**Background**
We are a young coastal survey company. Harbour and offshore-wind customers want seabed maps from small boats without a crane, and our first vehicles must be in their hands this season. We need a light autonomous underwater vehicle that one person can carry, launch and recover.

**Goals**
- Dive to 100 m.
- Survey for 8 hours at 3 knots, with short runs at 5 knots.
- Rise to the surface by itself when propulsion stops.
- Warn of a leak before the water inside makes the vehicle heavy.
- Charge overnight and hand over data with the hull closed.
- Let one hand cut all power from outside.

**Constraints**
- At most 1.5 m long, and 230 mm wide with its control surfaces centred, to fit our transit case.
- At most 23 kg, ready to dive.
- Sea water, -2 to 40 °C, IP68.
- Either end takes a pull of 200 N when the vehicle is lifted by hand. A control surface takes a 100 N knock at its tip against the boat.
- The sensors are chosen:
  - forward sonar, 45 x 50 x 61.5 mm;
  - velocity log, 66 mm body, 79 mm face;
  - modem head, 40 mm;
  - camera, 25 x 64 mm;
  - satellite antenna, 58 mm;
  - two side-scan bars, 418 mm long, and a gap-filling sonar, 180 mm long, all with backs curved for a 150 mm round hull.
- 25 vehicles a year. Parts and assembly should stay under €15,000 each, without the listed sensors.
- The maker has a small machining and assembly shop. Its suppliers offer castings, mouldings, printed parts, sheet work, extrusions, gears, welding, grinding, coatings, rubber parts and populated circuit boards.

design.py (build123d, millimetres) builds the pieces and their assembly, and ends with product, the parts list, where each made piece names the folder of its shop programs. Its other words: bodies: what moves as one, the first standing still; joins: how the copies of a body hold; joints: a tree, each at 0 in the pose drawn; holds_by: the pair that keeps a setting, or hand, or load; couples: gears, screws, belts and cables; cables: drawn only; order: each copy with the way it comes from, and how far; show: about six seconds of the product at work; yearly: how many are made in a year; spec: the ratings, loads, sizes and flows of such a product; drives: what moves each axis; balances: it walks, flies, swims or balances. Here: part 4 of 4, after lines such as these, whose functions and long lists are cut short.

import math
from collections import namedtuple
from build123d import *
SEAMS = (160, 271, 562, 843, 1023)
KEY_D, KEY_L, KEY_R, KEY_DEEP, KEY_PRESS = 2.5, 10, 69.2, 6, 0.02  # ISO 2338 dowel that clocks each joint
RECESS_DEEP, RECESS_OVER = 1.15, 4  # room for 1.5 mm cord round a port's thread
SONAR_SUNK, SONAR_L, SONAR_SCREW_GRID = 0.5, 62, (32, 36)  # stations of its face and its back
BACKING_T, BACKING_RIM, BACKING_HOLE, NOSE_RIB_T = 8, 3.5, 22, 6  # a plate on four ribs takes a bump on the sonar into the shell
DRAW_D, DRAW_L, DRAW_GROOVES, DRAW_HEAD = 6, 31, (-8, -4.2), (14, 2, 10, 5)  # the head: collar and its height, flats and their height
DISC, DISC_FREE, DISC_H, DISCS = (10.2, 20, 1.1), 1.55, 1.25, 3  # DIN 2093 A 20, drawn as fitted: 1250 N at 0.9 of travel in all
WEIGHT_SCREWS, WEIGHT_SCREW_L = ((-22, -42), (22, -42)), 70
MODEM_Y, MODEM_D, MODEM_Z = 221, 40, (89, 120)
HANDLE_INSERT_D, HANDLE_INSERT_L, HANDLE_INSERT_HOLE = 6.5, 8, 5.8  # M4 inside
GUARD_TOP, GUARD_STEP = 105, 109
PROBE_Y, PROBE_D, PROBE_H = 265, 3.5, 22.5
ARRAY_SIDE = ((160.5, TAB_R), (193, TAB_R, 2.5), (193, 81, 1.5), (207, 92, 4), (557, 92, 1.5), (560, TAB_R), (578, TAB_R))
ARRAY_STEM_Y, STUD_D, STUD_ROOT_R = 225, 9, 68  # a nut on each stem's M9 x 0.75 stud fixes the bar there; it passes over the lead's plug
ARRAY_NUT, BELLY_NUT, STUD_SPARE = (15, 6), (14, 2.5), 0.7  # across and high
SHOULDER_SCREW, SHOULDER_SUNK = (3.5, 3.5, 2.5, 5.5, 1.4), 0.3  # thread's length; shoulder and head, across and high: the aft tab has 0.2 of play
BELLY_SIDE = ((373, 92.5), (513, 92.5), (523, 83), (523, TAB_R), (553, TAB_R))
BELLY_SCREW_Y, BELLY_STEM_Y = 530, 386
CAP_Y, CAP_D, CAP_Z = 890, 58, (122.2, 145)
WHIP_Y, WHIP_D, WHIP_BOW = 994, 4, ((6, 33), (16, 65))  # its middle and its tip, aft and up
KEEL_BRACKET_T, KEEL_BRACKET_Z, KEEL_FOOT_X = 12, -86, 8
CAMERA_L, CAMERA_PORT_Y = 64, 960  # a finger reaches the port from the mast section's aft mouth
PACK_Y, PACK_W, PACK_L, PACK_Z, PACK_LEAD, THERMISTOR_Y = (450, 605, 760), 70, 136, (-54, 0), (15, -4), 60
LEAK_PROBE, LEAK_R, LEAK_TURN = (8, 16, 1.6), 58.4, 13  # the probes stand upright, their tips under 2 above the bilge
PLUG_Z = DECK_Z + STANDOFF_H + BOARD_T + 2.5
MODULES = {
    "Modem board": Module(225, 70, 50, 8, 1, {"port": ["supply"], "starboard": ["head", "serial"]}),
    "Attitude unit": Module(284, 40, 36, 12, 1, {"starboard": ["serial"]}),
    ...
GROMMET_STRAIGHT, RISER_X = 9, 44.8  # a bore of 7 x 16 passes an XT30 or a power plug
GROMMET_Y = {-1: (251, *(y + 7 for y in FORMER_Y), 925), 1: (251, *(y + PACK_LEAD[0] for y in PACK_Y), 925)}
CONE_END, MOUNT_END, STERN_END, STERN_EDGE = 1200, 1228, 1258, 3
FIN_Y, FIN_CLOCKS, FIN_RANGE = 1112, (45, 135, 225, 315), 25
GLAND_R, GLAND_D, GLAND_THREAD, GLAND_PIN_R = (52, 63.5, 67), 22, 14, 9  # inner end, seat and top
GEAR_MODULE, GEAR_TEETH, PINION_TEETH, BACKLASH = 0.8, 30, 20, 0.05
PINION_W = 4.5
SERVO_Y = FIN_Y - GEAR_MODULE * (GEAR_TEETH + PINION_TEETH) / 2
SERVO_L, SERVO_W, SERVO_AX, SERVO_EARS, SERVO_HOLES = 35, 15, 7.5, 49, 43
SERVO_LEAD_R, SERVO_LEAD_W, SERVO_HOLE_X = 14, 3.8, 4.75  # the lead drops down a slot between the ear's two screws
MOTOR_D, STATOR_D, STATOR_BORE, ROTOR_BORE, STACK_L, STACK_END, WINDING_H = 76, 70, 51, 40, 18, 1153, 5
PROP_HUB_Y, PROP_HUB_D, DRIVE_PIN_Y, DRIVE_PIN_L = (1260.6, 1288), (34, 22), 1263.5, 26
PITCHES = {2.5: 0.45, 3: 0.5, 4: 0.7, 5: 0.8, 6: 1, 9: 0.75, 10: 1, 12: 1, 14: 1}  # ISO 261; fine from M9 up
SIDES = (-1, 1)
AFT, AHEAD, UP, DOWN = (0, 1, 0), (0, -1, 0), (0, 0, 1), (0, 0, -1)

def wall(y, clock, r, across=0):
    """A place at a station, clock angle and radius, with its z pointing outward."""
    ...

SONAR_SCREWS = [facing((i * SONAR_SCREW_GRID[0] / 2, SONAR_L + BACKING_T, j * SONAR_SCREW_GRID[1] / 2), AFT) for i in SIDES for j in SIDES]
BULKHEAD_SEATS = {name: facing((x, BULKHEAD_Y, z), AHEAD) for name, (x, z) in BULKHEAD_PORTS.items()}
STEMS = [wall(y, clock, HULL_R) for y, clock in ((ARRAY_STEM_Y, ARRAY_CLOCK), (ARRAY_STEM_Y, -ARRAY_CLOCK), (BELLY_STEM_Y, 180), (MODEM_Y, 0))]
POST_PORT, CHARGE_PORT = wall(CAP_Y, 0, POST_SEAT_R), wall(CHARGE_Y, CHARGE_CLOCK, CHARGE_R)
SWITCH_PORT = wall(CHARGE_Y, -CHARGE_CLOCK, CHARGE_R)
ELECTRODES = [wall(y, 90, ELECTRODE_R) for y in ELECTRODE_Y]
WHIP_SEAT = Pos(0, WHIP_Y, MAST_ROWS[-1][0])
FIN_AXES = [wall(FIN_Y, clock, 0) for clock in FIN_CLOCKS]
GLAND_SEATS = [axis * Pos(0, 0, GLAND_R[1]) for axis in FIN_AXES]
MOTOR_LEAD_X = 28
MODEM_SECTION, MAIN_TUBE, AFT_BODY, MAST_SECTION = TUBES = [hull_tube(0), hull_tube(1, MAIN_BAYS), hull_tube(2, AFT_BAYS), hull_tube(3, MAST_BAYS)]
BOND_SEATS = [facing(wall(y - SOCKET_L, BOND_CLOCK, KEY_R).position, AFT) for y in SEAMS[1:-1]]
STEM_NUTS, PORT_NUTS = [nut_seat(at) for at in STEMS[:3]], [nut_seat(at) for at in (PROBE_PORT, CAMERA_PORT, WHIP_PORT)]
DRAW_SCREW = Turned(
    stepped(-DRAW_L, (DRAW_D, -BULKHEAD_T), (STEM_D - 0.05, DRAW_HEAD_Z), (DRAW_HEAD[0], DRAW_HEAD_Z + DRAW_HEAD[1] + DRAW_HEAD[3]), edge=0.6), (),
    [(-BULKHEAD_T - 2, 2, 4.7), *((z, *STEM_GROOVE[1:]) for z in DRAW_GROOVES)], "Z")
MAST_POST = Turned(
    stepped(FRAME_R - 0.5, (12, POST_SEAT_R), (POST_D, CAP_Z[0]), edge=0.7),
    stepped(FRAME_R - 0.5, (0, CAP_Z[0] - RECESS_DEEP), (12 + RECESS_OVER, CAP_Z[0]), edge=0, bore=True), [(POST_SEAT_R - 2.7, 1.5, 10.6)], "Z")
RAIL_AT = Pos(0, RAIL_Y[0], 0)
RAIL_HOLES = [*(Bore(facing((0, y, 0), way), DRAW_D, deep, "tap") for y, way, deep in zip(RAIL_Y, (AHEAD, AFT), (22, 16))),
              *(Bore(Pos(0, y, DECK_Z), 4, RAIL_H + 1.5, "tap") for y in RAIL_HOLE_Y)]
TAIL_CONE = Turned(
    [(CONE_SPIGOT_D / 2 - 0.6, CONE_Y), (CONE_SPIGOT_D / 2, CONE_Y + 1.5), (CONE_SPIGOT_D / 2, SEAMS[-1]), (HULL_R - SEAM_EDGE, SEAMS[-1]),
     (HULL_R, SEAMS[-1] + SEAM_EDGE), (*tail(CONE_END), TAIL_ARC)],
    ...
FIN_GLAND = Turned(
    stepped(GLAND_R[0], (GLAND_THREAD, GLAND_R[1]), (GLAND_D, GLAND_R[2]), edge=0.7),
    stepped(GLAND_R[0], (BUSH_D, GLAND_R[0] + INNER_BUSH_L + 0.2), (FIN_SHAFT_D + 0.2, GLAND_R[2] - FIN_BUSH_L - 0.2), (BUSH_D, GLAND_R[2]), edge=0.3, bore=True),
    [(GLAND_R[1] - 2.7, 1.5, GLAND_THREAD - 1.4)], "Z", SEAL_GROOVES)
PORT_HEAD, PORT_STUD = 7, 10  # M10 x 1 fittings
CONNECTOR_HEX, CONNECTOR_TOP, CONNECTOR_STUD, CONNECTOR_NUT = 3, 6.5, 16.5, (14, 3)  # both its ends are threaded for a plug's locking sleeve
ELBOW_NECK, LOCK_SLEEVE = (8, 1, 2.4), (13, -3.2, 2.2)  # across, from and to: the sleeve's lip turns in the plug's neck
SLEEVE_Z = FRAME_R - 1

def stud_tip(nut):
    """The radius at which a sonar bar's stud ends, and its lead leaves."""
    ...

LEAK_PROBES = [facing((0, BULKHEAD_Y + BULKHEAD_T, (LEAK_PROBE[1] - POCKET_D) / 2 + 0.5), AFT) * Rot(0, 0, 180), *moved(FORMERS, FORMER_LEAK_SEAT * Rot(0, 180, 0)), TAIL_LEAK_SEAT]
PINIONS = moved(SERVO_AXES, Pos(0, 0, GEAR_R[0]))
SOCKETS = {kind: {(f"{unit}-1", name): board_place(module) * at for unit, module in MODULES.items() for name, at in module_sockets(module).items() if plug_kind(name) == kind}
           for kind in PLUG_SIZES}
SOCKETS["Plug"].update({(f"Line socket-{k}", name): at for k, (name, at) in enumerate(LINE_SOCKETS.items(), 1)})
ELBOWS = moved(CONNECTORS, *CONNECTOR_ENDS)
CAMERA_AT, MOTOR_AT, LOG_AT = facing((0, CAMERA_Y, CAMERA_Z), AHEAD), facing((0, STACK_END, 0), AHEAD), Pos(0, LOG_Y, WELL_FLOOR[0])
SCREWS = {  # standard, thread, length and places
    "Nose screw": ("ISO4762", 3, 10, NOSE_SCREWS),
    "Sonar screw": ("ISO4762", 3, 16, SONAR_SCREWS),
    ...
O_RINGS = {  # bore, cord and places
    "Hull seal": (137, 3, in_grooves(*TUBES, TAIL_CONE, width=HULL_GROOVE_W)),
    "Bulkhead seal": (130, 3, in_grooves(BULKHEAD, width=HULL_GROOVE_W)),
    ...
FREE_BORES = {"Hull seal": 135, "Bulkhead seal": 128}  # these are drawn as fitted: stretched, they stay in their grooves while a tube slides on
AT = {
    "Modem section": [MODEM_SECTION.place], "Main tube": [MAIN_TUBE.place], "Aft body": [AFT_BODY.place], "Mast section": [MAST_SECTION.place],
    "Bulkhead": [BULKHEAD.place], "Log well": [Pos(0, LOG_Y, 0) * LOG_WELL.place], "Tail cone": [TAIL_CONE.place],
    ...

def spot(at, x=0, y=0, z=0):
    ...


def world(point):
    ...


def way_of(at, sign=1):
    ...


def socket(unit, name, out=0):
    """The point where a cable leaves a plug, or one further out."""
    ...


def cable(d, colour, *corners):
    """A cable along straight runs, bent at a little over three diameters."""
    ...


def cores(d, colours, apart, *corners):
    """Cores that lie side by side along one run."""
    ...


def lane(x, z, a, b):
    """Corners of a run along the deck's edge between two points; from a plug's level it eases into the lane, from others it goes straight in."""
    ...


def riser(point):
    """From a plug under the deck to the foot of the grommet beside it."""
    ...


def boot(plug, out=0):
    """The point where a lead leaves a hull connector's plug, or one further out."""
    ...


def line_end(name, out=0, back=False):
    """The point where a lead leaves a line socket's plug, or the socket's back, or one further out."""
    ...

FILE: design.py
def harness():
    """The leads of nose, bulkhead, mast, keel pod, side arrays and sea electrodes have service loops, so that they are plugged in with these still off or open."""
    main, power, sonar, tail_board, driver = "Main computer", "Power board", "Sonar processor", "Tail board", "Motor driver"
    high, low, inward, rise = PLUG_Z + 3.6, PLUG_Z - 3.6, -PORT_STUD, GROMMET_Y[-1][1] + 5.5
    wet, dry = (dict(zip(("sonar", "probe", "camera", "whip"), ELBOWS[k::2])) for k in (0, 1))
    packs = [Vector(PACK_W / 2 - 0.5, y + PACK_LEAD[0], PACK_LEAD[1]) for y in PACK_Y]
    pair = ("red", "black"), (0.72, 0.72, 0.72)
    keel, belly = KEEL_BRACKET_Z - 3, Vector(0, BELLY_STEM_Y, -stud_tip(BELLY_NUT))
    runs = [
        *cores(2, *pair, *riser(packs[0]), (RISER_X, packs[0].Y, high), (49, packs[0].Y + 40, high), *lane(49, high, packs[0], socket(power, "pack 1"))[2:]),
        *cores(2, *pair, packs[1], *lane(RISER_X, high, riser(packs[1])[1], socket(power, "pack 2"))),
        *cores(2, *pair, packs[2], *lane(RISER_X, high, riser(packs[2])[1], socket(power, "pack 3"))),
        *cores(2, *pair, *lane(49, high, socket(power, "motor"), (49, 880, high))[:-1], (RISER_X, 905, high), (RISER_X, MODULES[driver].y, high), *riser(socket(driver, "power"))[::-1]),
        cable(2.5, "red", *lane(52, low, socket(power, "tail"), socket(tail_board, "supply"))),
        *(cable(2, "black", spot(SWITCH_PORT, x, z=-8), spot(SWITCH_PORT, x, z=-19), (47, end.Y + 20, 29 - x), (47, end.Y, PLUG_Z), end)
          for x, end in ((-2, socket(power, "on")), (2, socket("Reserve battery", "on")))),
        cable(2.5, "red", *lane(52, low, socket(power, "sonar"), (52, 300, low))[:-1], (RISER_X, 275, low), (RISER_X, GROMMET_Y[1][0], low), *riser(socket(sonar, "supply"))[::-1]),
        cable(2.5, "red", *lane(58, low, socket(power, "modem"), socket("Modem board", "supply"))),
        cable(2.5, "orange", *lane(55, low, socket(power, "payload"), socket("Payload computer", "supply"))),
        cable(3, "orange", socket(power, "main"), socket(main, "supply")),
        cable(2, "red", *lane(-44, PLUG_Z, socket(power, "reserve"), socket("Reserve battery", "charge"))),
        cable(2, "red", *lane(44, PLUG_Z, socket("Reserve battery", "out"), socket("Radio board", "reserve"))),
        cable(3, "red", spot(CHARGE_PORT, z=-8), spot(CHARGE_PORT, z=-19), (-47, 712, 28), (-47, socket(power, "charge").Y, PLUG_Z), socket(power, "charge")),
        cable(3, "blue", socket("Payload computer", "switch"), socket("Ethernet switch", "payload")),
        cable(2.5, "blue", socket(sonar, "switch"), *lane(-RISER_X, low, riser(socket(sonar, "switch"))[1], socket("Ethernet switch", "sonar"))),
        cable(2.5, "blue", *lane(-RISER_X, low, socket("Ethernet switch", "main"), socket(main, "switch"))),
        cable(2.5, "blue", *lane(-58, low, socket("Ethernet switch", "radio"), socket("Radio board", "switch"))),
        cable(2.5, "grey", *lane(-49, low, socket("Modem board", "serial"), socket(main, "modem"))),
        cable(2.5, "grey", *lane(-52, low, socket("Attitude unit", "serial"), socket(main, "attitude"))),
        cable(2, "grey", spot(BULKHEAD_SEATS["depth"], z=inward), (0, 164, -2), (16, 164, 54), (-38, 166, 44),
              line_end("depth lead", 9), line_end("depth lead")),
        cable(2, "grey", line_end("depth lead", back=True), line_end("depth lead", 6, True), (-55, 222, low), *lane(-55, low, (0, 0, 0), socket(main, "depth"))[2:]),
        cable(2, "grey", boot(dry["probe"]), boot(dry["probe"], 10), (-32, 240, 48), line_end("probe lead", 9) + (0, 0, 28), line_end("probe lead", 9), line_end("probe lead")),
        cable(2, "grey", line_end("probe lead", back=True), line_end("probe lead", 5, True), (-52, 220, high), *lane(-52, high, (0, 0, 0), socket(main, "probe"))[2:]),
        cable(2.5, "grey", *lane(-52, low, socket("Radio board", "serial"), socket(main, "radio"))),
        cable(2.5, "grey", *lane(-55, low, socket(tail_board, "serial"), socket(main, "tail"))),
        cable(2.5, "blue", boot(dry["camera"]), boot(dry["camera"], 10), (-55, CAMERA_PORT_Y - 70, -30), (-55, rise, -30), (-RISER_X, rise, -12), (-RISER_X, rise, high),
              (-56, rise - 25, high), *lane(-56, high, (0, rise, 0), socket("Payload computer", "camera"))[2:]),
        cable(2.5, "grey", *riser(socket(driver, "control")), (-RISER_X, MODULES[driver].y, PLUG_Z), socket(tail_board, "driver")),
        cable(2, "black", (0, MODEM_Y, SLEEVE_Z), (0, MODEM_Y, 52), socket("Modem board", "head", 9) + (0, 0, 18), socket("Modem board", "head", 9), socket("Modem board", "head")),
        cable(2.5, "black", (0, CAP_Y, SLEEVE_Z), (0, CAP_Y, 52), socket("Radio board", "cap", 10) + (0, 0, 20), socket("Radio board", "cap", 10), socket("Radio board", "cap")),
        cable(2, "black", boot(dry["whip"]), boot(dry["whip"], 8), boot(dry["whip"], 8) + (20, 0, -8),
              socket("Radio board", "whip", 10) + (0, 0, 20), socket("Radio board", "whip", 10), socket("Radio board", "whip")),
        cable(2, "black", spot(WHIP_SEAT, z=-7), (0, WHIP_Y, 107), (9, 935, 107), (-9, 935, 102), boot(wet["whip"], 36) + (0, 0, 15), boot(wet["whip"], 36), boot(wet["whip"])),
        cable(2, "black", (0, PROBE_Y, GUARD_STEP - 7), (0, PROBE_Y, boot(wet["probe"]).Z), boot(wet["probe"])),
        cable(4, "black", spot(CAMERA_AT, z=-CAMERA_L - 8), spot(CAMERA_AT, z=-CAMERA_L - 15), (0, 801, keel), (0, 823, keel), (-10, 867, -92), (19, 867, -89), (19, 836, -84),
              (-10, 836, -82), (-8, 866, -83), (0, 881, keel), (0, 905, keel), boot(wet["camera"], 30), boot(wet["camera"])),
        cable(4, "black", (0, SONAR_L, 0), (0, 86, 0), (52, 86, -14), (52, 120, -16), (-52, 120, -16), (-52, 90, -4), (-6, 90, 2), boot(wet["sonar"], 13), boot(wet["sonar"])),
        cable(2.5, "black", boot(dry["sonar"]), boot(dry["sonar"], 13), (-26, 165, -52), (36, 170, -50), socket(sonar, "nose", 10), socket(sonar, "nose")),
        *(cable(2.5, "black", spot(nut, z=ARRAY_NUT[1] + STUD_SPARE), spot(nut, z=18), (k * 42, 195, -28), (k * 28, 212, -50), socket(sonar, name, 9) + (0, 16, -28),
                socket(sonar, name, 9), socket(sonar, name)) for k, nut, name in zip(SIDES, STEM_NUTS, ("array", "port array"))),
        cable(2, "black", belly, belly + (0, 0, 6.5), belly + (0, -13, 6.5), belly + (0, -13, 29), socket(sonar, "belly", 30), socket(sonar, "belly")),
        cable(3, "black", spot(LOG_AT, z=12), spot(LOG_AT, z=28), socket(sonar, "log", 15), socket(sonar, "log")),
    ]
    for d, colours, name, k in ((2, ("black", "brown", "grey"), "phases", 1), (2.5, ("grey",), "hall", -1)):
        runs += cores(d, colours, (1.1, 0, 0), socket(driver, name), socket(driver, name, 12), *((k * MOTOR_LEAD_X, y, 0) for y in (1008, STACK_END - STACK_L - WINDING_H)))
    for k, at in enumerate(ELECTRODES):
        end = socket(tail_board, "sea") + (0, 2 * k - 1, 0)
        runs.append(cable(1, "yellow", spot(at, z=-8), spot(at, z=-11.5), (-63, at.position.Y, 14 - 2 * k), (-63, 997 - 2 * k, 14 - 2 * k),
                          (-48 - 2 * k, 997 - 2 * k, PLUG_Z + 2 * k), (-48 - 2 * k, end.Y, PLUG_Z + 2 * k), end))
    for k, probe in enumerate(LEAK_PROBES):
        root, up = (spot(probe, 0, LEAK_PROBE[1] / 2 + out, 0.9) for out in (0, 7))
        end, top = socket(power, f"leak {k + 1}"), 29 + 2 * k
        if not k:
            runs.append(cable(1.4, "yellow", root, up, (40, 159, -22), (40, 160, 30), line_end("leak lead", 7) + (0, 0, 24), line_end("leak lead", 7), line_end("leak lead")))
            root, up = line_end("leak lead", back=True), line_end("leak lead", 5, True)
        ways = {0: [(-47, 224, high), (-47, 500, high), (-49, 515, 26), (-49, 660, 26), (-41, 700, 25), (-41, end.Y, PLUG_Z)],
                4: [(0, 1005, up.Z), (-45, 1003, high), (-45, end.Y + 12, high), (-45, end.Y, PLUG_Z)],
                }.get(k, [(-RISER_X, up.Y, -25), (-RISER_X, up.Y, top), (-41, end.Y, top), (-41, end.Y, PLUG_Z)])
        runs.append(cable(1.4, "yellow", root, up, *ways, end))
    for k, (y, way) in enumerate(zip(PACK_Y, GROMMET_Y[-1][1:]), 1):
        root, end, top = Vector(-PACK_W / 2, y + THERMISTOR_Y, PACK_LEAD[1]), socket(power, f"thermistor {k}"), 36 + 2 * k
        runs.append(cable(1.4, "white", root, (-42, root.Y, root.Z), (-42, way - 5, root.Z), (-42, way - 5, top), (-38.5, end.Y, top), (-38.5, end.Y, PLUG_Z), end))
    for k, clock in enumerate(FIN_CLOCKS):
        ways = [wall(y, clock, r).position for y, r in ((SERVO_Y + SERVO_AX - SERVO_L, SERVO_LEAD_R), (1050, SERVO_LEAD_R), (1033, 6), (1013, 6))]
        runs += cores(1.1, ("brown", "red", "orange"), (1.2, 0, 0), *ways, socket(tail_board, f"servo {k + 1}", 14), socket(tail_board, f"servo {k + 1}"))
    return runs


# ================================================================ order of assembly
def copies(name, *numbers):
    return [f"{name}-{k}" for k in numbers or range(1, len(AT[name]) + 1)]


def put(name, *numbers, way=None, travel=30, sign=1):
    """Steps that bring copies in along their own z, or from the way given; those that come the same way go in together."""
    steps = {}
    for k in numbers or range(1, len(AT[name]) + 1):
        steps.setdefault(tuple(way or way_of(AT[name][k - 1], sign)), []).append(f"{name}-{k}")
    return [{"put": names, "from": list(side), "travel": travel} for side, names in steps.items()]


def together(names, way, travel=30):
    return [{"put": names, "from": list(way), "travel": travel}]


def group(name, first, steps, way, travel, *plugs):
    """A group built aside on its first copy, and then brought in, with any plug that hangs on a short lead of it."""
    return [{"group": name, "steps": [{"put": [first]}, *steps]}, *together([f"@{name}", *plugs], way, travel)]


def members(steps):
    """All copies that some steps put in."""
    return [copy for step in steps for copy in (members(step["steps"]) if "group" in step else step["put"]) if not copy.startswith("@")]


def fin_drive_steps(k):
    out = way_of(FIN_AXES[k - 1])
    gland = put("Shaft seal", 2 * k - 1, 2 * k) + put("Outer fin bush", k) + put("Inner fin bush", k, sign=-1)
    inside = [{"put": [f"{name}-{k}"], "path": [[-16 * v for v in out], [0, -150, 0]]} for name in ("Fin washer", "Fin gear")]
    return put("Gland seal", k) + group(f"gland {k}", f"Fin gland-{k}", gland, out, 30) + put("Fin shaft", k, travel=40) + inside + put("Gear screw", k, travel=130)


def drive_steps():
    rotor = put("Motor rotor", travel=50) + [step for k, way in ((1, AHEAD), (2, AFT)) for step in together([f"Bearing inner-{k}", f"Bearing outer-{k}"], way)]
    wet_rotor = put("Rotor seal", way=AHEAD, travel=40) + put("Inner magnet", way=AHEAD, travel=40) + put("Rotor sleeve", way=AHEAD, travel=40) + put("Wet shaft", way=AFT) + put("Coupling pin", 2)
    return (together(["Motor stator-1", "Motor windings-1"], AHEAD, 60) + group("motor rotor", "Motor shaft-1", rotor, AHEAD, 80)
            + put("Wave washer", way=AHEAD) + put("Motor lid", way=AHEAD) + put("Lid screw")
            + group("magnet cup", "Magnet cup-1", put("Outer magnet", travel=40), AFT, 70) + put("Coupling pin", 1, travel=60)
            + group("barrier", "Barrier-1", put("Barrier washer", way=AHEAD, travel=50) + put("Barrier seal", way=AHEAD, travel=50), AFT, 60)
            + group("wet rotor", "Rotor hub-1", wet_rotor, AFT, 60)
            + group("stern cap", "Stern cap-1", put("Stern bush"), AFT, 80) + put("Stern screw", travel=45)
            + put("Thrust collar", way=AFT, travel=50) + put("Drive pin") + put("Drive seal", way=AHEAD, travel=90))


def servo_steps():
    """Each mesh set screw brings its servo's spline to a gauge, 66 +-0.03 from the posts' faces, before the servo's screws are tightened."""
    units = [step for k in range(1, 5) for step in together([f"Servo-{k}", f"Servo output-{k}"], way_of(FIN_AXES[k - 1]))]
    return (put("Insert", *range(3, 11)) + units + put("Mesh set screw") + put("Servo screw") + put("Servo pinion") + put("Washer", 4, 5, 6, 7) + put("Pinion screw")
            + put("Servo plate") + put("Holder screw"))


def hanger_steps():
    """The hanger goes in high, with its probe on, and is lowered behind the cone's flange."""
    fitted = [{"put": ["Probe hanger-1"]}, *put("Insert", 11), *put("Leak probe", 5), *put("Probe screw", 4)]
    return [{"group": "tail probe", "steps": fitted}, {"put": ["@tail probe"], "path": [[0, 0, 12], [0, -100, 0]]}, *put("Hanger screw", travel=50)]


def elbow(k):
    """A hull connector's plug with its locking sleeve."""
    return [f"Connector plug-{k}", f"Locking sleeve-{k}"]


def mate(k, travel=30):
    return together(elbow(k), way_of(ELBOWS[k - 1]), travel)


def connector_steps(*numbers):
    """Each connector is held by its hexagon, its key along its lead's way, while its nut is tightened."""
    return put("Small port seal", *numbers) + put("Hull connector", *numbers) + put("Connector nut", *numbers, travel=20)


# Leads that belong to a tube's fittings are plugged in through its open mouth, before the next tube goes on.
TUBE_LEADS = {"Mast section": ("cap", "whip", "on"), "Aft body": (), "Main tube": ("log", "belly", "probe lead"), "Modem section": ("head", "array", "port array"),
              "Bulkhead": ("nose", "depth lead", "leak lead")}


def plug_steps(tube=None, **more):
    """The plugs of a tube's leads, or else those of the chassis's own; the bulkhead's come in sideways, through the gap behind it."""
    steps = {}
    for kind, places in SOCKETS.items():
        for k, ((unit, name), at) in enumerate(places.items(), 1):
            if tube == next((owner for owner, leads in TUBE_LEADS.items() if name in leads), None):
                steps.setdefault((tuple(round(5 * v) for v in at.x_axis.direction), round(at.z_axis.direction.Z)), []).append(f"{kind}-{k}")
    away = {None: [(0, 60)], "Bulkhead": [(0, 25), (-55, 0), (0, 70)]}.get(tube, [(0, 25), (-160, 0)])
    return [{"put": names, "path": [list(out), *([0, y, z * side] for y, z in away)], **more} for (out, side), names in steps.items()]


def chassis_steps():
    return (put("Standoff", sign=-1) + put("Grommet") + put("Cable clip") + put("Line socket") + put("Rail", way=DOWN) + put("Thread-locked deck screw")
            + put("Rail foot", way=AFT) + put("Rail screw") + put("Former", way=DOWN) + put("Former screw")
            + put("Leak probe", 2, 3, 4) + put("Probe screw", 1, 2, 3)
            + put("Battery pad", way=DOWN, travel=80) + put("Battery pack", way=DOWN, travel=80) + put("Cradle", way=DOWN, travel=80) + put("Thread-locked cradle screw")
            + [step for name in (*MODULES, "Power board", "Tail board", "Board screw") for step in put(name)] + plug_steps())


def sonar_bar_steps(k):
    name = ("Starboard array", "Port array", "Belly sonar")[k]
    return group(name.lower(), f"{name}-1", put("Stem seal", k + 1, sign=-1), way_of(STEMS[k]), 30)


def hull_steps():
    """Each tube is fitted out on the bench, and slides over the chassis with its fittings."""
    fittings = {
        "Mast section": connector_steps(3, 4) + mate(7) + mate(8) + put("Small anode", 1) + put("Small anode screw", 1)
        + put("Large port seal", 2, 3, 6) + put("Charge socket") + put("Charge cap") + together(["Main switch-1", "Switch knob-1"], way_of(SWITCH_PORT)) + put("Sea electrode")
        + put("Mast post") + put("Mast bracket") + put("Mast foot screw", travel=60) + group("mast", "Mast-1", put("Whip insert") + put("Whip antenna"), UP, 60)
        + put("Mast screw") + put("Large port seal", 4) + put("Antenna cap", travel=70),
        "Aft body": put("Black ring", travel=80),
        "Main tube": put("Log well", way=DOWN, travel=40) + put("Large port seal", 1, travel=40) + put("Velocity log", way=DOWN, travel=50) + put("Log nut", travel=20)
        + sonar_bar_steps(2) + put("Belly nut", travel=20) + connector_steps(2) + mate(4)
        + group("guard", "Guard-1", put("Temperature probe"), UP, 30, *elbow(3)) + put("Guard screw", travel=45),
        "Modem section": put("Modem boss") + group("collar", "Modem collar-1", put("Stem seal", 4, sign=-1), UP, 30) + put("Washer", 1, 2, 3) + put("Collar screw")
        + put("Handle lug") + put("Lug screw") + put("Large port seal", 5) + put("Modem head") + put("Hull dowel", 5),
    }
    array_nuts = [{"put": [f"Array nut-{k}"], "path": [way_of(at, 10), [0, -90, 0]]} for k, at in enumerate(AT["Array nut"], 1)]
    steps = []
    for k, (name, fitted) in zip((3, 2, 1, 0), fittings.items()):
        fitted += put("Hull dowel", k + 1) + (put("Bonding pin", k + 1) if k < len(BOND_SEATS) else []) + (put("Hull seal", 2 * k, 2 * k - 1, way=AHEAD) if k else [])
        steps += group(name.lower(), f"{name}-1", fitted, AHEAD, SEAMS[k + 1] - 140)
        if name == "Mast section":  # it stops 110 short of home, and the camera's dry plug goes in through the gap ahead of the cone
            short = {copy: [0, -110, 0] for copy in (f"{name}-1", *members(fitted))}
            steps.append({"put": elbow(6), "path": [[0, 0, 6], [90, 0, 0]], "aside": short})
        steps += ([] if k else sonar_bar_steps(0) + sonar_bar_steps(1) + array_nuts) + plug_steps(name)
    ports = (put("Bulkhead seal") + connector_steps(1) + put("Small port seal", 5, 6) + put("Depth sensor") + put("Relief plug")
             + put("Leak probe", 1) + mate(2) + put("Anode") + put("Anode screw"))
    steps += group("bulkhead", "Bulkhead-1", ports, AHEAD, 40)
    steps += plug_steps("Bulkhead", aside={copy: [0, -90, 0] for copy in ("Bulkhead-1", *members(ports))})  # it stops 90 short of home for its three plugs
    for k in (1, 2):
        stack = [*(("Disc spring", DISCS * k - n) for n in range(DISCS)), ("Draw washer", k), ("Draw seal", 2 * k), ("Draw seal", 2 * k - 1)]
        steps += group(f"draw screw {k}", f"Draw screw-{k}", [step for copy in stack for step in put(*copy, way=AFT, travel=40)], AHEAD, 40)
    return steps


def stacked(name, travel):
    return [step for k in range(len(AT[name])) for step in put(name, k + 1, travel=travel)]


def outside_steps():
    pod = put("Insert", 1, 2) + together(["Camera-1", "Camera window-1"], AHEAD, 90) + [{"put": ["Pinger-1"], "path": [[0, -70, 0], [0, 0, 60]]}] + put("Keel set screw")
    pod += put("Keel insert", travel=50) + put("Keel stud", travel=60) + stacked("Keel weight", 60) + put("Keel washer") + put("Weight nut", 3, 4)
    nose = put("Forward sonar", way=AHEAD, travel=70) + put("Sonar screw", travel=130) + put("Front handle") + put("Washer", 8, 9) + put("Front handle screw")
    return (put("Vent screw") + put("Array screw") + put("Shoulder screw") + put("Small anode", 2) + put("Small anode screw", 2)
            + put("Keel bracket", way=DOWN) + put("Keel foot screw") + mate(5) + group("keel pod", "Keel pod-1", pod, DOWN, 40) + put("Keel screw")
            + group("weight carrier", "Weight carrier-1", put("Weight screw", travel=80), AHEAD, 30) + put("Carrier screw")
            + stacked("Trim weight", 70) + stacked("Fine trim weight", 30) + put("Weight washer") + put("Weight nut", 1, 2) + put("Nose float") + mate(1, 80)
            + group("nose", "Nose shell-1", nose, AHEAD, 130) + put("Nose screw") + put("Handle cross screw") + put("Rear handle") + put("Rear handle screw")
            + put("Fin", travel=50) + put("Fin screw") + put("Propeller", way=AFT, travel=50) + put("Propeller washer") + put("Propeller nut"))


# ================================================================ product
TURQUOISE, ALLOY, ACETAL, A4 = "#00e6dc", "aluminium 6061-T6", "acetal (POM)", "stainless steel 316"
MADE = [  # material, finish and pieces
    (ALLOY, f"{TURQUOISE} paint", ["Modem section", "Main tube", "Aft body", "Mast section", "Log well", "Motor mount"]),
    (ALLOY, "dark grey anodised aluminium", ["Front handle", "Rear handle", "Handle lug", "Bulkhead", "Mast post"]),
    (ALLOY, "aluminium", ["Modem collar", "Rail", "Rail foot", "Rail anchor", "Servo plate", "Motor lid"]),
    ("aluminium 7075-T6", "aluminium", ["Motor shaft"]),
    ("aluminium 5052-H32", "aluminium", ["Deck", "Cradle"]),
    (ACETAL, f"{TURQUOISE} plastic", ["Tail cone", "Stern cap"]),
    (ACETAL, "#2b2e31 plastic", ["Guard", "Mast bracket", "Keel bracket"]),
    (ACETAL, "white plastic", ["Former", "Barrier washer"]),
    ("PA12", f"{TURQUOISE} paint", ["Nose shell", "Modem boss", "Mast", "Keel pod"]),
    ("PA12", "#2b3438 plastic", ["Fin", "Propeller", "Servo holder", "Probe hanger", "Weight carrier"]),
    (A4, "stainless steel", ["Trim weight", "Fine trim weight", "Keel weight", "Draw screw", "Fin gland", "Rotor hub", "Wet shaft", "Thrust collar"]),
    ("stainless steel 430", "stainless steel", ["Magnet cup"]),
    ("titanium grade 2", "titanium", ["Fin shaft", "Barrier", "Rotor sleeve"]),
    ("alloy steel 42CrMo4", "blackened steel", ["Fin gear"]),
    ("brass C360", "brass", ["Servo pinion"]),
    ("foam", "yellow foam", ["Nose float"]),  # rigid closed-cell PVC foam
    ("foam", "black foam", ["Battery pad"]),
    ("FR4", "green", ["Power board", "Tail board"]),
]


def thread(male, d, pitch, start, end, at=Pos()):
    """A thread along the z of a place."""
    return {"male": male, "d": d, "pitch": pitch, "from": [round(v, 3) for v in spot(at, z=start)], "to": [round(v, 3) for v in spot(at, z=end)]}


def bought(name, material, finish, grams, *threads):
    return {"bought": name, "material": material, "finish": finish, "grams": grams, **({"threads": [thread(*t) for t in threads]} if threads else {})}


def made(name, material, finish):
    threads = {
        "Draw screw": [thread(True, DRAW_D, 1, 0, DRAW_SCREW.grooves[0][0] - DRAW_SCREW.origin)],
        "Rail": [thread(False, DRAW_D, 1, 0, -RAIL_HOLES[0].depth, RAIL_AT.inverse() * RAIL_HOLES[0].at)],
        "Fin gland": [thread(True, GLAND_THREAD, 1, 0, FIN_GLAND.grooves[0][0] - FIN_GLAND.origin)],
        "Mast post": [thread(True, 12, 1, 0, MAST_POST.grooves[0][0] - MAST_POST.origin), thread(False, 12, 1, -RECESS_DEEP, -11, Pos(0, 0, CAP_Z[0] - MAST_POST.origin))],
        "Tail cone": [thread(False, GLAND_THREAD, 1, -RECESS_DEEP, -10, TAIL_CONE.place.inverse() * at) for at in GLAND_SEATS],
        "Mast section": [thread(False, 12, 1, -RECESS_DEEP, -7, MAST_SECTION.place.inverse() * POST_PORT)],
    }
    return {"folder": name.lower().replace(" ", "_"), "material": material, "finish": finish, **({"threads": threads[name]} if name in threads else {})}


SERVO = "mini servo 35 x 15, metal gears, potentiometer, 6 V 1.2 A, 1 N m, 0.11 s per 60 deg"
MOTOR = "frameless torque motor 70 x 18, bore 40, 24 V winding, 200 W, 1.25 N m, Hall sensors"
CAMERA = "subsea camera 25 x 64 with LED ring, Ethernet, 5 V 3 W, 300 m"
SWITCH = "sealed rotary switch M12 x 1, 2 poles, on and off with detents, 30 V 2 A, 30 bar"
ELBOW_PLUG = "keyed right-angle plug with locking sleeve M10 x 1, for the bulkhead connector, 30 bar"
PEEK = "peek, bearing grade with carbon and graphite"
PORT_THREAD, HEAD_THREAD, ROD_THREAD = (True, 10, 1, 0, -PORT_STUD), (True, 12, 1, 0, -6.5), (True, 5, 0.8, 0, -7)
ARRAY_THREAD, BELLY_THREAD = ((True, STUD_D, PITCHES[STUD_D], STUD_ROOT_R, stud_tip(nut), Pos(0, y - side[0][0], 0))
                              for side, y, nut in ((ARRAY_SIDE, ARRAY_STEM_Y, ARRAY_NUT), (BELLY_SIDE, BELLY_STEM_Y, BELLY_NUT)))
BOUGHT = {
    "Forward sonar": bought("forward-looking sonar 45 x 50, potted, 12 V 3 W, 300 m", "polyurethane", "#050505 plastic", 260,
                            *((False, 3, PITCHES[3], -BACKING_T, -BACKING_T - 10, at) for at in SONAR_SCREWS)),
    "Starboard array": bought("side-scan transducer 680 kHz, potted on a hard-anodised stem, right hand", "polyurethane", "#3a3a3c plastic", 270, ARRAY_THREAD),
    "Port array": bought("side-scan transducer 680 kHz, potted on a hard-anodised stem, left hand", "polyurethane", "#3a3a3c plastic", 270, ARRAY_THREAD),
    "Belly sonar": bought("gap-filling sonar transducer, potted on a hard-anodised stem", "polyurethane", "#3a3a3c plastic", 115, BELLY_THREAD),
    "Array nut": bought("knurled panel nut M9 x 0.75, 15 x 6", "brass", "nickel", 5.3, (False, STUD_D, PITCHES[STUD_D], 0, ARRAY_NUT[1])),
    "Belly nut": bought("thin panel nut M9 x 0.75, 14 x 2.5", "brass", "nickel", 2.2, (False, STUD_D, PITCHES[STUD_D], 0, BELLY_NUT[1])),
    "Connector nut": bought("thin panel nut M10 x 1, 14 x 3", "brass", "nickel", 2.3, (False, 10, 1, 0, CONNECTOR_NUT[1])),
    "Shoulder screw": bought("low-head shoulder screw M2.5, shoulder 3.5 x 2.5, hexagon socket", A4, "stainless steel", 0.55, (True, 2.5, PITCHES[2.5], 0, -SHOULDER_SCREW[0])),
    "Velocity log": bought("Doppler velocity log 66 x 25, potted, 12 V 3 W, 300 m", "polyurethane", "#1c2226 plastic", 190, (True, 12, 1, 0, 12)),
    "Modem head": bought("acoustic modem transducer 40 x 31, potted", "polyurethane", "#1c2226 plastic", 75, HEAD_THREAD),
    "Antenna cap": bought("GNSS and satellite antenna 58 x 23 with strobe, potted", "epoxy resin", "#14202a plastic", 80, HEAD_THREAD),
    "Whip antenna": bought("WLAN and cellular whip antenna 4 x 65, potted", "polyurethane", "#14202a plastic", 4, ROD_THREAD),
    "Temperature probe": bought("sea temperature probe 3.5 x 22, sheathed", "polyurethane", f"{TURQUOISE} plastic", 3, ROD_THREAD),
    "Camera": bought(CAMERA, "anodised aluminium", "black", 60),
    "Camera window": bought(CAMERA, "glass", "#08182c plastic", 3),
    "Pinger": bought("locator pinger 37.5 kHz, self-contained, 20 x 64", "anodised aluminium", "orange", 45),
    "Hull connector": bought("potted bulkhead connector M10 x 1, 30 bar", "anodised aluminium", "red", 6, (True, 10, 1, 0, -CONNECTOR_STUD), (True, 10, 1, CONNECTOR_HEX, CONNECTOR_TOP)),
    "Connector plug": bought(ELBOW_PLUG, "polyurethane", "black plastic", 2),
    "Locking sleeve": bought(ELBOW_PLUG, ACETAL, "black plastic", 0.4, (False, 10, 1, LOCK_SLEEVE[1], ELBOW_NECK[1])),
    "Line socket": bought("keyed latching in-line cable socket, self-adhesive", "pa6", "white plastic", 0.6),
    "Anode": bought("zinc anode, disc 25 x 8", "zinc", "grey", 26),
    "Small anode": bought("zinc anode, disc 16 x 7", "zinc", "grey", 9),
    "Bonding pin": bought("press-in spring-loaded bonding pin 2.5 x 6, gold plated, plunger 1.5 proud unloaded, 2 N as fitted", "brass", "brass", 0.2),
    "Depth sensor": bought("depth sensor M10 x 1, 30 bar, 3.3 V", "anodised aluminium", "red", 8, PORT_THREAD),
    "Relief plug": bought("vacuum test and pressure relief plug M10 x 1", "anodised aluminium", "blue", 8, PORT_THREAD),
    "Vent screw": bought("sealing screw M3 x 6 with O-ring under its head", A4, "stainless steel", 0.6, (True, 3, 0.5, 0, -6)),
    "Charge socket": bought("watertight charging socket M12 x 1, 2 poles, 30 V 8 A", "anodised aluminium", "#1c2226 plastic", 5, (True, 12, 1, 0, -8), (False, 8, 1, 0.8, -5)),
    "Charge cap": bought("sealing cap M8 x 1", A4, "stainless steel", 3, (True, 8, 1, 0, -5)),
    "Sea electrode": bought("sea switch electrode M5, insulated, with seal", "peek", "#1c2226 plastic", 1, (True, 5, 0.8, 0, -8)),
    "Battery pack": bought("lithium-ion battery pack 7S3P, 25.2 V 10 Ah, with protection and thermistor", "cells in pvc sleeve", "blue plastic", 1060),
    "Reserve battery": bought("lithium-ion reserve battery 7.4 V 2 Ah, with charger, switch loop, protection and thermistor", "cells in pvc sleeve", "blue plastic", 80),
    "Modem board": bought("acoustic modem board, 12 V 2 W", "FR4", "green", 35),
    "Attitude unit": bought("attitude and heading unit, 5 V 0.5 W", "aluminium", "orange", 35),
    "Ethernet switch": bought("Ethernet switch board, 4 ports, 5 V 1 W", "FR4", "green", 18),
    "Payload computer": bought("single-board payload computer with heat sink, 5 V 5 W", "FR4", "green", 75),
    "Main computer": bought("single-board vehicle computer with heat sink, 5 V 4 W", "FR4", "green", 110),
    "Radio board": bought("GNSS, WLAN, cellular and satellite radio board, 7.4 V 2 W, with Ethernet bridge and beacon mode", "FR4", "green", 40),
    "Sonar processor": bought("sonar processor board with heat sink, 12 V 6 W", "FR4", "green", 110),
    "Motor driver": bought("brushless motor driver with Hall inputs and enable, 30 V 25 A", "FR4", "green", 70),
    "Leak probe": bought("leak probe with sponge tip, 16 x 8", "FR4", "yellow", 1),
    "Main switch": bought(SWITCH, "anodised aluminium", "#1c2226 plastic", 7, (True, 12, 1, 0, -8)),
    "Switch knob": bought(SWITCH, "anodised aluminium", "red", 2),
    "Plug": bought("keyed latching cable plug", "pa6", "white plastic", 0.2),
    "Power plug": bought("keyed latching power cable plug, 15 A", "pa6", "yellow plastic", 0.8),
    "Servo": bought(SERVO, "aluminium and pa6", "black plastic", 38),
    "Servo output": bought(SERVO, "steel", "steel", 2, (False, 3, 0.5, PINION_W - 0.3, -1.5)),
    "Motor stator": bought(MOTOR, "laminated silicon steel", "steel", 160.6),
    "Motor windings": bought(MOTOR, "copper, potted", "copper", 113),
    "Motor rotor": bought(MOTOR, "steel ring with neodymium magnets", "nickel", 112.5),
    "Outer magnet": bought("neodymium ring magnet 45 x 35 x 30, 8 poles inside", "neodymium", "nickel", 141),
    "Inner magnet": bought("neodymium ring magnet 26 x 18 x 30, 8 poles outside, Halbach, epoxy coated", "neodymium", "black", 62),
    "Inner fin bush": bought("plain sleeve bush 8 x 10 x 4, PEEK, for use under water", PEEK, "dark grey plastic", 0.16),
    "Outer fin bush": bought("flanged plain bush 8 x 10 x 5, flange 15, PEEK, for use under water", PEEK, "dark grey plastic", 0.34),
    "Stern bush": bought("flanged plain bush 8 x 10 x 7.5, flange 15, PEEK, for use under water", PEEK, "dark grey plastic", 0.45),
    "Fin washer": bought("ptfe washer M8, 8.4 x 16 x 1.6", "ptfe", "white plastic", 0.5),
    "Keel washer": bought("large washer ISO 7093 M5, 5.3 x 15 x 1.2", A4, "stainless steel", 1.5),
    "Handle insert": bought("self-tapping threaded insert M4, 6.5 x 8, for plastics", A4, "stainless steel", 1.2,
                            (True, HANDLE_INSERT_D, -0.75, 0, -HANDLE_INSERT_L), (False, 4, PITCHES[4], 0, -HANDLE_INSERT_L)),
    "Wave washer": {**bought("wave spring washer for bearing 6001, 27.6 x 23 x 0.3, 40 N", "spring steel", "bright steel", 0.43), "flexible": True},
    "Coupling pin": {**bought("slotted spring pin ISO 8752 3 x 16, heavy duty, stainless", "stainless spring steel 301", "stainless steel", 0.53), "flexible": True},
    "Drive pin": {**bought(f"slotted spring pin ISO 8752 3 x {DRIVE_PIN_L}, heavy duty, stainless", "stainless spring steel 301", "stainless steel", 0.86), "flexible": True},
    "Grommet": {**bought("oval rubber grommet for a 10 x 19 hole, bore 7 x 16, 1.5 mm panel", "rubber", "black rubber", 0.9), "flexible": True},
    "Cable clip": bought("self-adhesive wire saddle 19 x 17.5", "pa6", "white plastic", 0.6),
    "Disc spring": bought(f"disc spring DIN 2093 A, 20 x 10.2 x 1.1, {DISC_FREE} high unloaded, stainless", "stainless steel 316, spring hard", "stainless steel", 2),
    **{name: {"bought": standard} for name, standard in (("Bearing inner", "BEARING 6001"), ("Bearing outer", "BEARING 6001"), ("Standoff", "STANDOFF M3x8"))},
    **{name: {"bought": standard, "material": A4, "finish": "stainless steel"} for name, standard in (
        ("Log nut", "ISO4035 M12x1"), ("Washer", "ISO7089 M3"), ("Propeller washer", "ISO7089 M6"), ("Propeller nut", "ISO7040 M6"),
        ("Hull dowel", f"ISO2338 {KEY_D}x{KEY_L}"), ("Weight screw", f"ISO4017 M5x{WEIGHT_SCREW_L}"), ("Weight washer", "ISO7089 M5"), ("Weight nut", "ISO7040 M5"),
        ("Draw washer", "ISO7089 M10"), ("Insert", "INSERT M3x6"), ("Whip insert", "INSERT M5x7"), ("Keel insert", "INSERT M5x7"),
        *((name, f"{kind} {'' if kind == 'TAPPING' else 'M'}{d}x{length}") for name, (kind, d, length, places) in SCREWS.items()))},
    **{name: {"bought": f"ORING {FREE_BORES.get(name, bore)}x{cord}", "material": "rubber EPDM" if name == "Black ring" else "rubber NBR", "finish": "black rubber"}
       for name, (bore, cord, places) in O_RINGS.items()},
}
FINS = ["upper starboard fin", "lower starboard fin", "lower port fin", "upper port fin"]


def joined(kind, *pairs):
    """Joins between two lists of copies; the shorter list's copies each take an equal share of the longer."""
    return [[a, holders[k * len(holders) // len(held)], kind] for held, holders in pairs for k, a in enumerate(held)]

def steer(turns, dive=0, turn=0, roll=0):
    angles = (dive + turn + roll, dive - turn + roll, -dive - turn + roll, -dive + turn + roll)
    return {"move": {"propeller": 360 * turns, **dict(zip(FINS, angles))}, "seconds": 1, "steady": True}


product = {
    "name": "Autonomous underwater vehicle",
    "yearly": 25,
    "pieces": {**{name: made(name, material, finish) for material, finish, names in MADE for name in names}, **BOUGHT},
    "bodies": {
        "hull": ["Main tube-1"],
        "main switch": ["Switch knob-1"],
        **{fin: [f"{name}-{k}" for name in ("Fin", "Fin shaft", "Fin gear", "Fin screw", "Gear screw")] for k, fin in enumerate(FINS, 1)},
        **{f"servo {k}": [f"Servo output-{k}", f"Servo pinion-{k}", f"Pinion screw-{k}", f"Washer-{k + 3}"] for k in range(1, 5)},
        # Motor and wet rotor are two shafts, which the magnets lock together up to about 4.9 N m; they are listed as one
        "propeller": [copy for name in ("Motor shaft", "Motor rotor", "Bearing inner", "Magnet cup", "Outer magnet", "Inner magnet", "Rotor hub", "Rotor sleeve",
                                        "Wet shaft", "Thrust collar", "Coupling pin", "Drive pin", "Propeller", "Propeller washer", "Propeller nut") for copy in copies(name)],
    },
    "joins": [
        ["Log well-1", "Main tube-1", "weld"],  # TIG, all round; the bead, dressed to a blend, isn't drawn
        ["Inner magnet-1", "Outer magnet-1", "magnet"],  # they never touch: the field carries the torque through the barrier
        *joined("press", (copies("Hull dowel"), ["Modem section-1", "Main tube-1", "Aft body-1", "Mast section-1", "Modem section-1"]), (copies("Bearing inner"), ["Motor shaft-1"])),
        # Bushes and spring pins are sold oversize for their holes, and are drawn as fitted; a collar or washer traps each bush
        *joined("press", *((copies(f"{side} fin bush"), copies("Fin gland")) for side in ("Inner", "Outer")), (copies("Stern bush"), ["Stern cap-1"]),
                (copies("Coupling pin"), ["Magnet cup-1", "Rotor hub-1"]), (copies("Coupling pin"), ["Motor shaft-1", "Wet shaft-1"]),
                (["Drive pin-1"], ["Wet shaft-1"]), (["Drive pin-1"], ["Thrust collar-1"])),
        *joined("press", (copies("Standoff"), ["Deck-1"])),  # self-clinching
        *joined("press", (copies("Insert")[:2], ["Keel pod-1"]), (copies("Insert")[2:-1], ["Servo holder-1"]),
                (copies("Insert")[-1:], ["Probe hanger-1"]), (["Whip insert-1"], ["Mast-1"]), (copies("Keel insert"), ["Keel pod-1"])),  # knurled and set hot
        *joined("press", (copies("Connector plug"), copies("Hull connector")), (copies("Bonding pin"), ["Modem section-1", "Main tube-1", "Aft body-1"])),
        *joined("press", *((copies(kind), [unit for unit, name in places]) for kind, places in SOCKETS.items())),  # latched
        *joined("snap", (copies("Grommet"), ["Deck-1"])),
        *joined("glue", (["Motor stator-1", "Bearing outer-2"], ["Motor mount-1"]), (["Motor rotor-1"], ["Motor shaft-1"]), (["Outer magnet-1"], ["Magnet cup-1"]),
                (["Inner magnet-1", "Rotor sleeve-1"], ["Rotor hub-1"]), (["Inner magnet-1"], ["Rotor sleeve-1"]), (["Nose float-1", "Leak probe-1"], ["Bulkhead-1"]),
                ([*copies("Battery pad"), *copies("Cable clip"), *copies("Line socket")], ["Deck-1"])),
    ],
    "joints": [
        # The fins' range is the controller's; they have no stops.
        *({"name": fin, "type": "hinge", "on": "hull", "moves": fin, "at": world(spot(axis, z=GLAND_R[1])), "axis": way_of(axis), "range": [-FIN_RANGE, FIN_RANGE]}
          for fin, axis in zip(FINS, FIN_AXES)),
        # A servo's output doesn't turn all round: it follows its fin through 37.5 degrees each way
        *({"name": f"servo {k}", "type": "hinge", "on": "hull", "moves": f"servo {k}", "at": world(at.position), "axis": way_of(at)} for k, at in enumerate(PINIONS, 1)),
        {"name": "propeller", "type": "hinge", "on": "hull", "moves": "propeller", "at": world((0, STERN_END, 0)), "axis": list(AFT)},
        {"name": "main switch", "type": "hinge", "on": "hull", "moves": "main switch", "at": world(SWITCH_PORT.position), "axis": way_of(SWITCH_PORT), "range": [0, 90],
         "holds_by": ["Main switch-1", "Switch knob-1"]},  # on along the hull, off across it
    ],
    "couples": [{"follows": f"servo {k}", "drive": fin, "ratio": -GEAR_TEETH / PINION_TEETH, "between": [f"Servo pinion-{k}", f"Fin gear-{k}"]} for k, fin in enumerate(FINS, 1)],
    "drives": [
        *({"joint": fin, "by": [f"Servo-{k}", f"Servo output-{k}"], "rated": 0.6, "peak": 1.4, "speed": 300, "brake": False} for k, fin in enumerate(FINS, 1)),
        {"joint": "propeller", "by": ["Motor stator-1", "Motor rotor-1"], "rated": 0.9, "peak": 1.6, "speed": 2200 * 6, "brake": False},  # the peak is the driver's limit
    ],
    # It swims, with its weight 10 mm under its buoyancy, which rights it with up to 2 N m. The controller holds the propeller to 0.4 N m (12 degrees
    # of heel) until the fins bite at 1 m/s. Plates in keel and nose, three to one by weight, change its buoyancy and keep it level.
    "balances": True,  # ashore it doesn't stand, and lies in a cradle
    # Rails, each cable with its return:
    #   29.4 V, 3 A        charging socket -> power board's 5 A fuse and charge switch -> a diode to each pack, which ends at 29.2 V
    #   25.2 V, 15 A fuses each pack -> its own fuse and ideal diode -> common rail, so that no pack feeds another, or an empty socket
    #   25.2 V, 1 A fuse   common rail, ahead of the switching transistors -> reserve battery's charger, and the power board's monitor
    #   25.2 V, 20 A fuse  common rail -> power board's switching transistors -> motor driver (10 A, 15 A peak), tail board (1.5 A)
    #   12 V, 2 A          power board -> modem board; sonar processor, which feeds forward sonar, velocity log, side arrays and belly sonar
    #   5 V, 3 A           power board -> main computer (attitude unit, depth sensor, temperature probe): 0.9 A
    #   5 V, 3 A           a converter of its own, fused and switched by the monitor -> payload computer (camera, Ethernet switch): 1.8 A
    #   6 V, 2 x 3 A       tail board -> four servos, 1.2 A each at stall, with their pulse lines
    #   7.4 V, 0.5 A       reserve battery -> main switch's second pole -> radio board (antenna cap with strobe, whip)
    #                      With the packs dead the radio wakes one minute in ten: 0.3 W from 14.8 Wh, for two days.
    # The motor's phases and Hall sensors go to the motor driver, whose speed and enable lines come from the tail board's watchdogged controller.
    # The driver lets the propeller coast down, as the ideal diodes take no current back.
    # Packs: the monitor reads each one's thermistor and voltage, charges only between 0 and 45 C, and reports on the main computer's supply lead.
    # Survey data: payload computer -> Ethernet switch -> radio board's WLAN; 11 GB take half an hour at 50 Mbit/s.
    # Stop: a quarter turn of the main switch, which stays where it is put, cuts all five drives, the computers and the radio; so does a broken lead.
    # Leak: one probe in each section pulls the alarm core of the main computer's supply lead low; the computer aborts, drives up and calls by modem.
    # The plugs on the maker's boards aren't drawn
    "cables": harness(),
    # The hull is built from the tail forward; two screws in the bulkhead draw all four tubes together on the rails.
    # Not listed: the main tube is finished and coated after its weld, and the leads of antennas, modem head and temperature probe get their plugs once they are threaded
    "order": [
        {"put": ["Tail cone-1"]}, *put("Handle insert"), *put("Hull seal", 8, 7, way=AHEAD), *(step for k in range(1, 5) for step in fin_drive_steps(k)),
        *({"put": copies("Rail anchor", k), "path": [[x, 0, 0], [0, -60, 0]]} for k, x in ((1, -20), (2, 20))), *put("Anchor screw", travel=55),
        *group("drive", "Motor mount-1", drive_steps(), AFT, 100), *put("Drive screw"), *hanger_steps(),
        *group("servo module", "Servo holder-1", servo_steps(), AHEAD, 130), *put("Plate screw", travel=50),
        *group("chassis", "Deck-1", chassis_steps(), AHEAD, 50), *({"put": copies("Foot screw", k, k + 1), "path": [[0, -55, 0], [x, 0, 0]]} for k, x in ((1, 40), (3, -40))),
        *hull_steps(), *outside_steps(),
    ],
    "show": [steer(2, dive=25), steer(4, dive=-25), steer(6, turn=25), steer(8, turn=-25), steer(10, roll=15), steer(12)],
    "spec": {"grams": 20500,  # estimate: the sea water that it displaces, less 0.2 kg of reserve buoyancy
             "depth_m": 100, "volts": 25.2, "watts": 85, "run_hours": 8, "ip": 68, "use": "underwater, sea water", "celsius": [-2, 40], "rpm": 2200,
             # Either handle lifts the whole vehicle; fin lift and thrust are those at 5 knots.
             "loads": [*({"on": f"{name}-1", "newtons": 200, "way": list(UP)} for name in ("Front handle", "Rear handle")),
                       {"on": "Fin-1", "newtons": 20, "way": way_of(FIN_AXES[1])}, {"on": "Propeller-1", "newtons": 45, "way": list(AHEAD)}]},
}
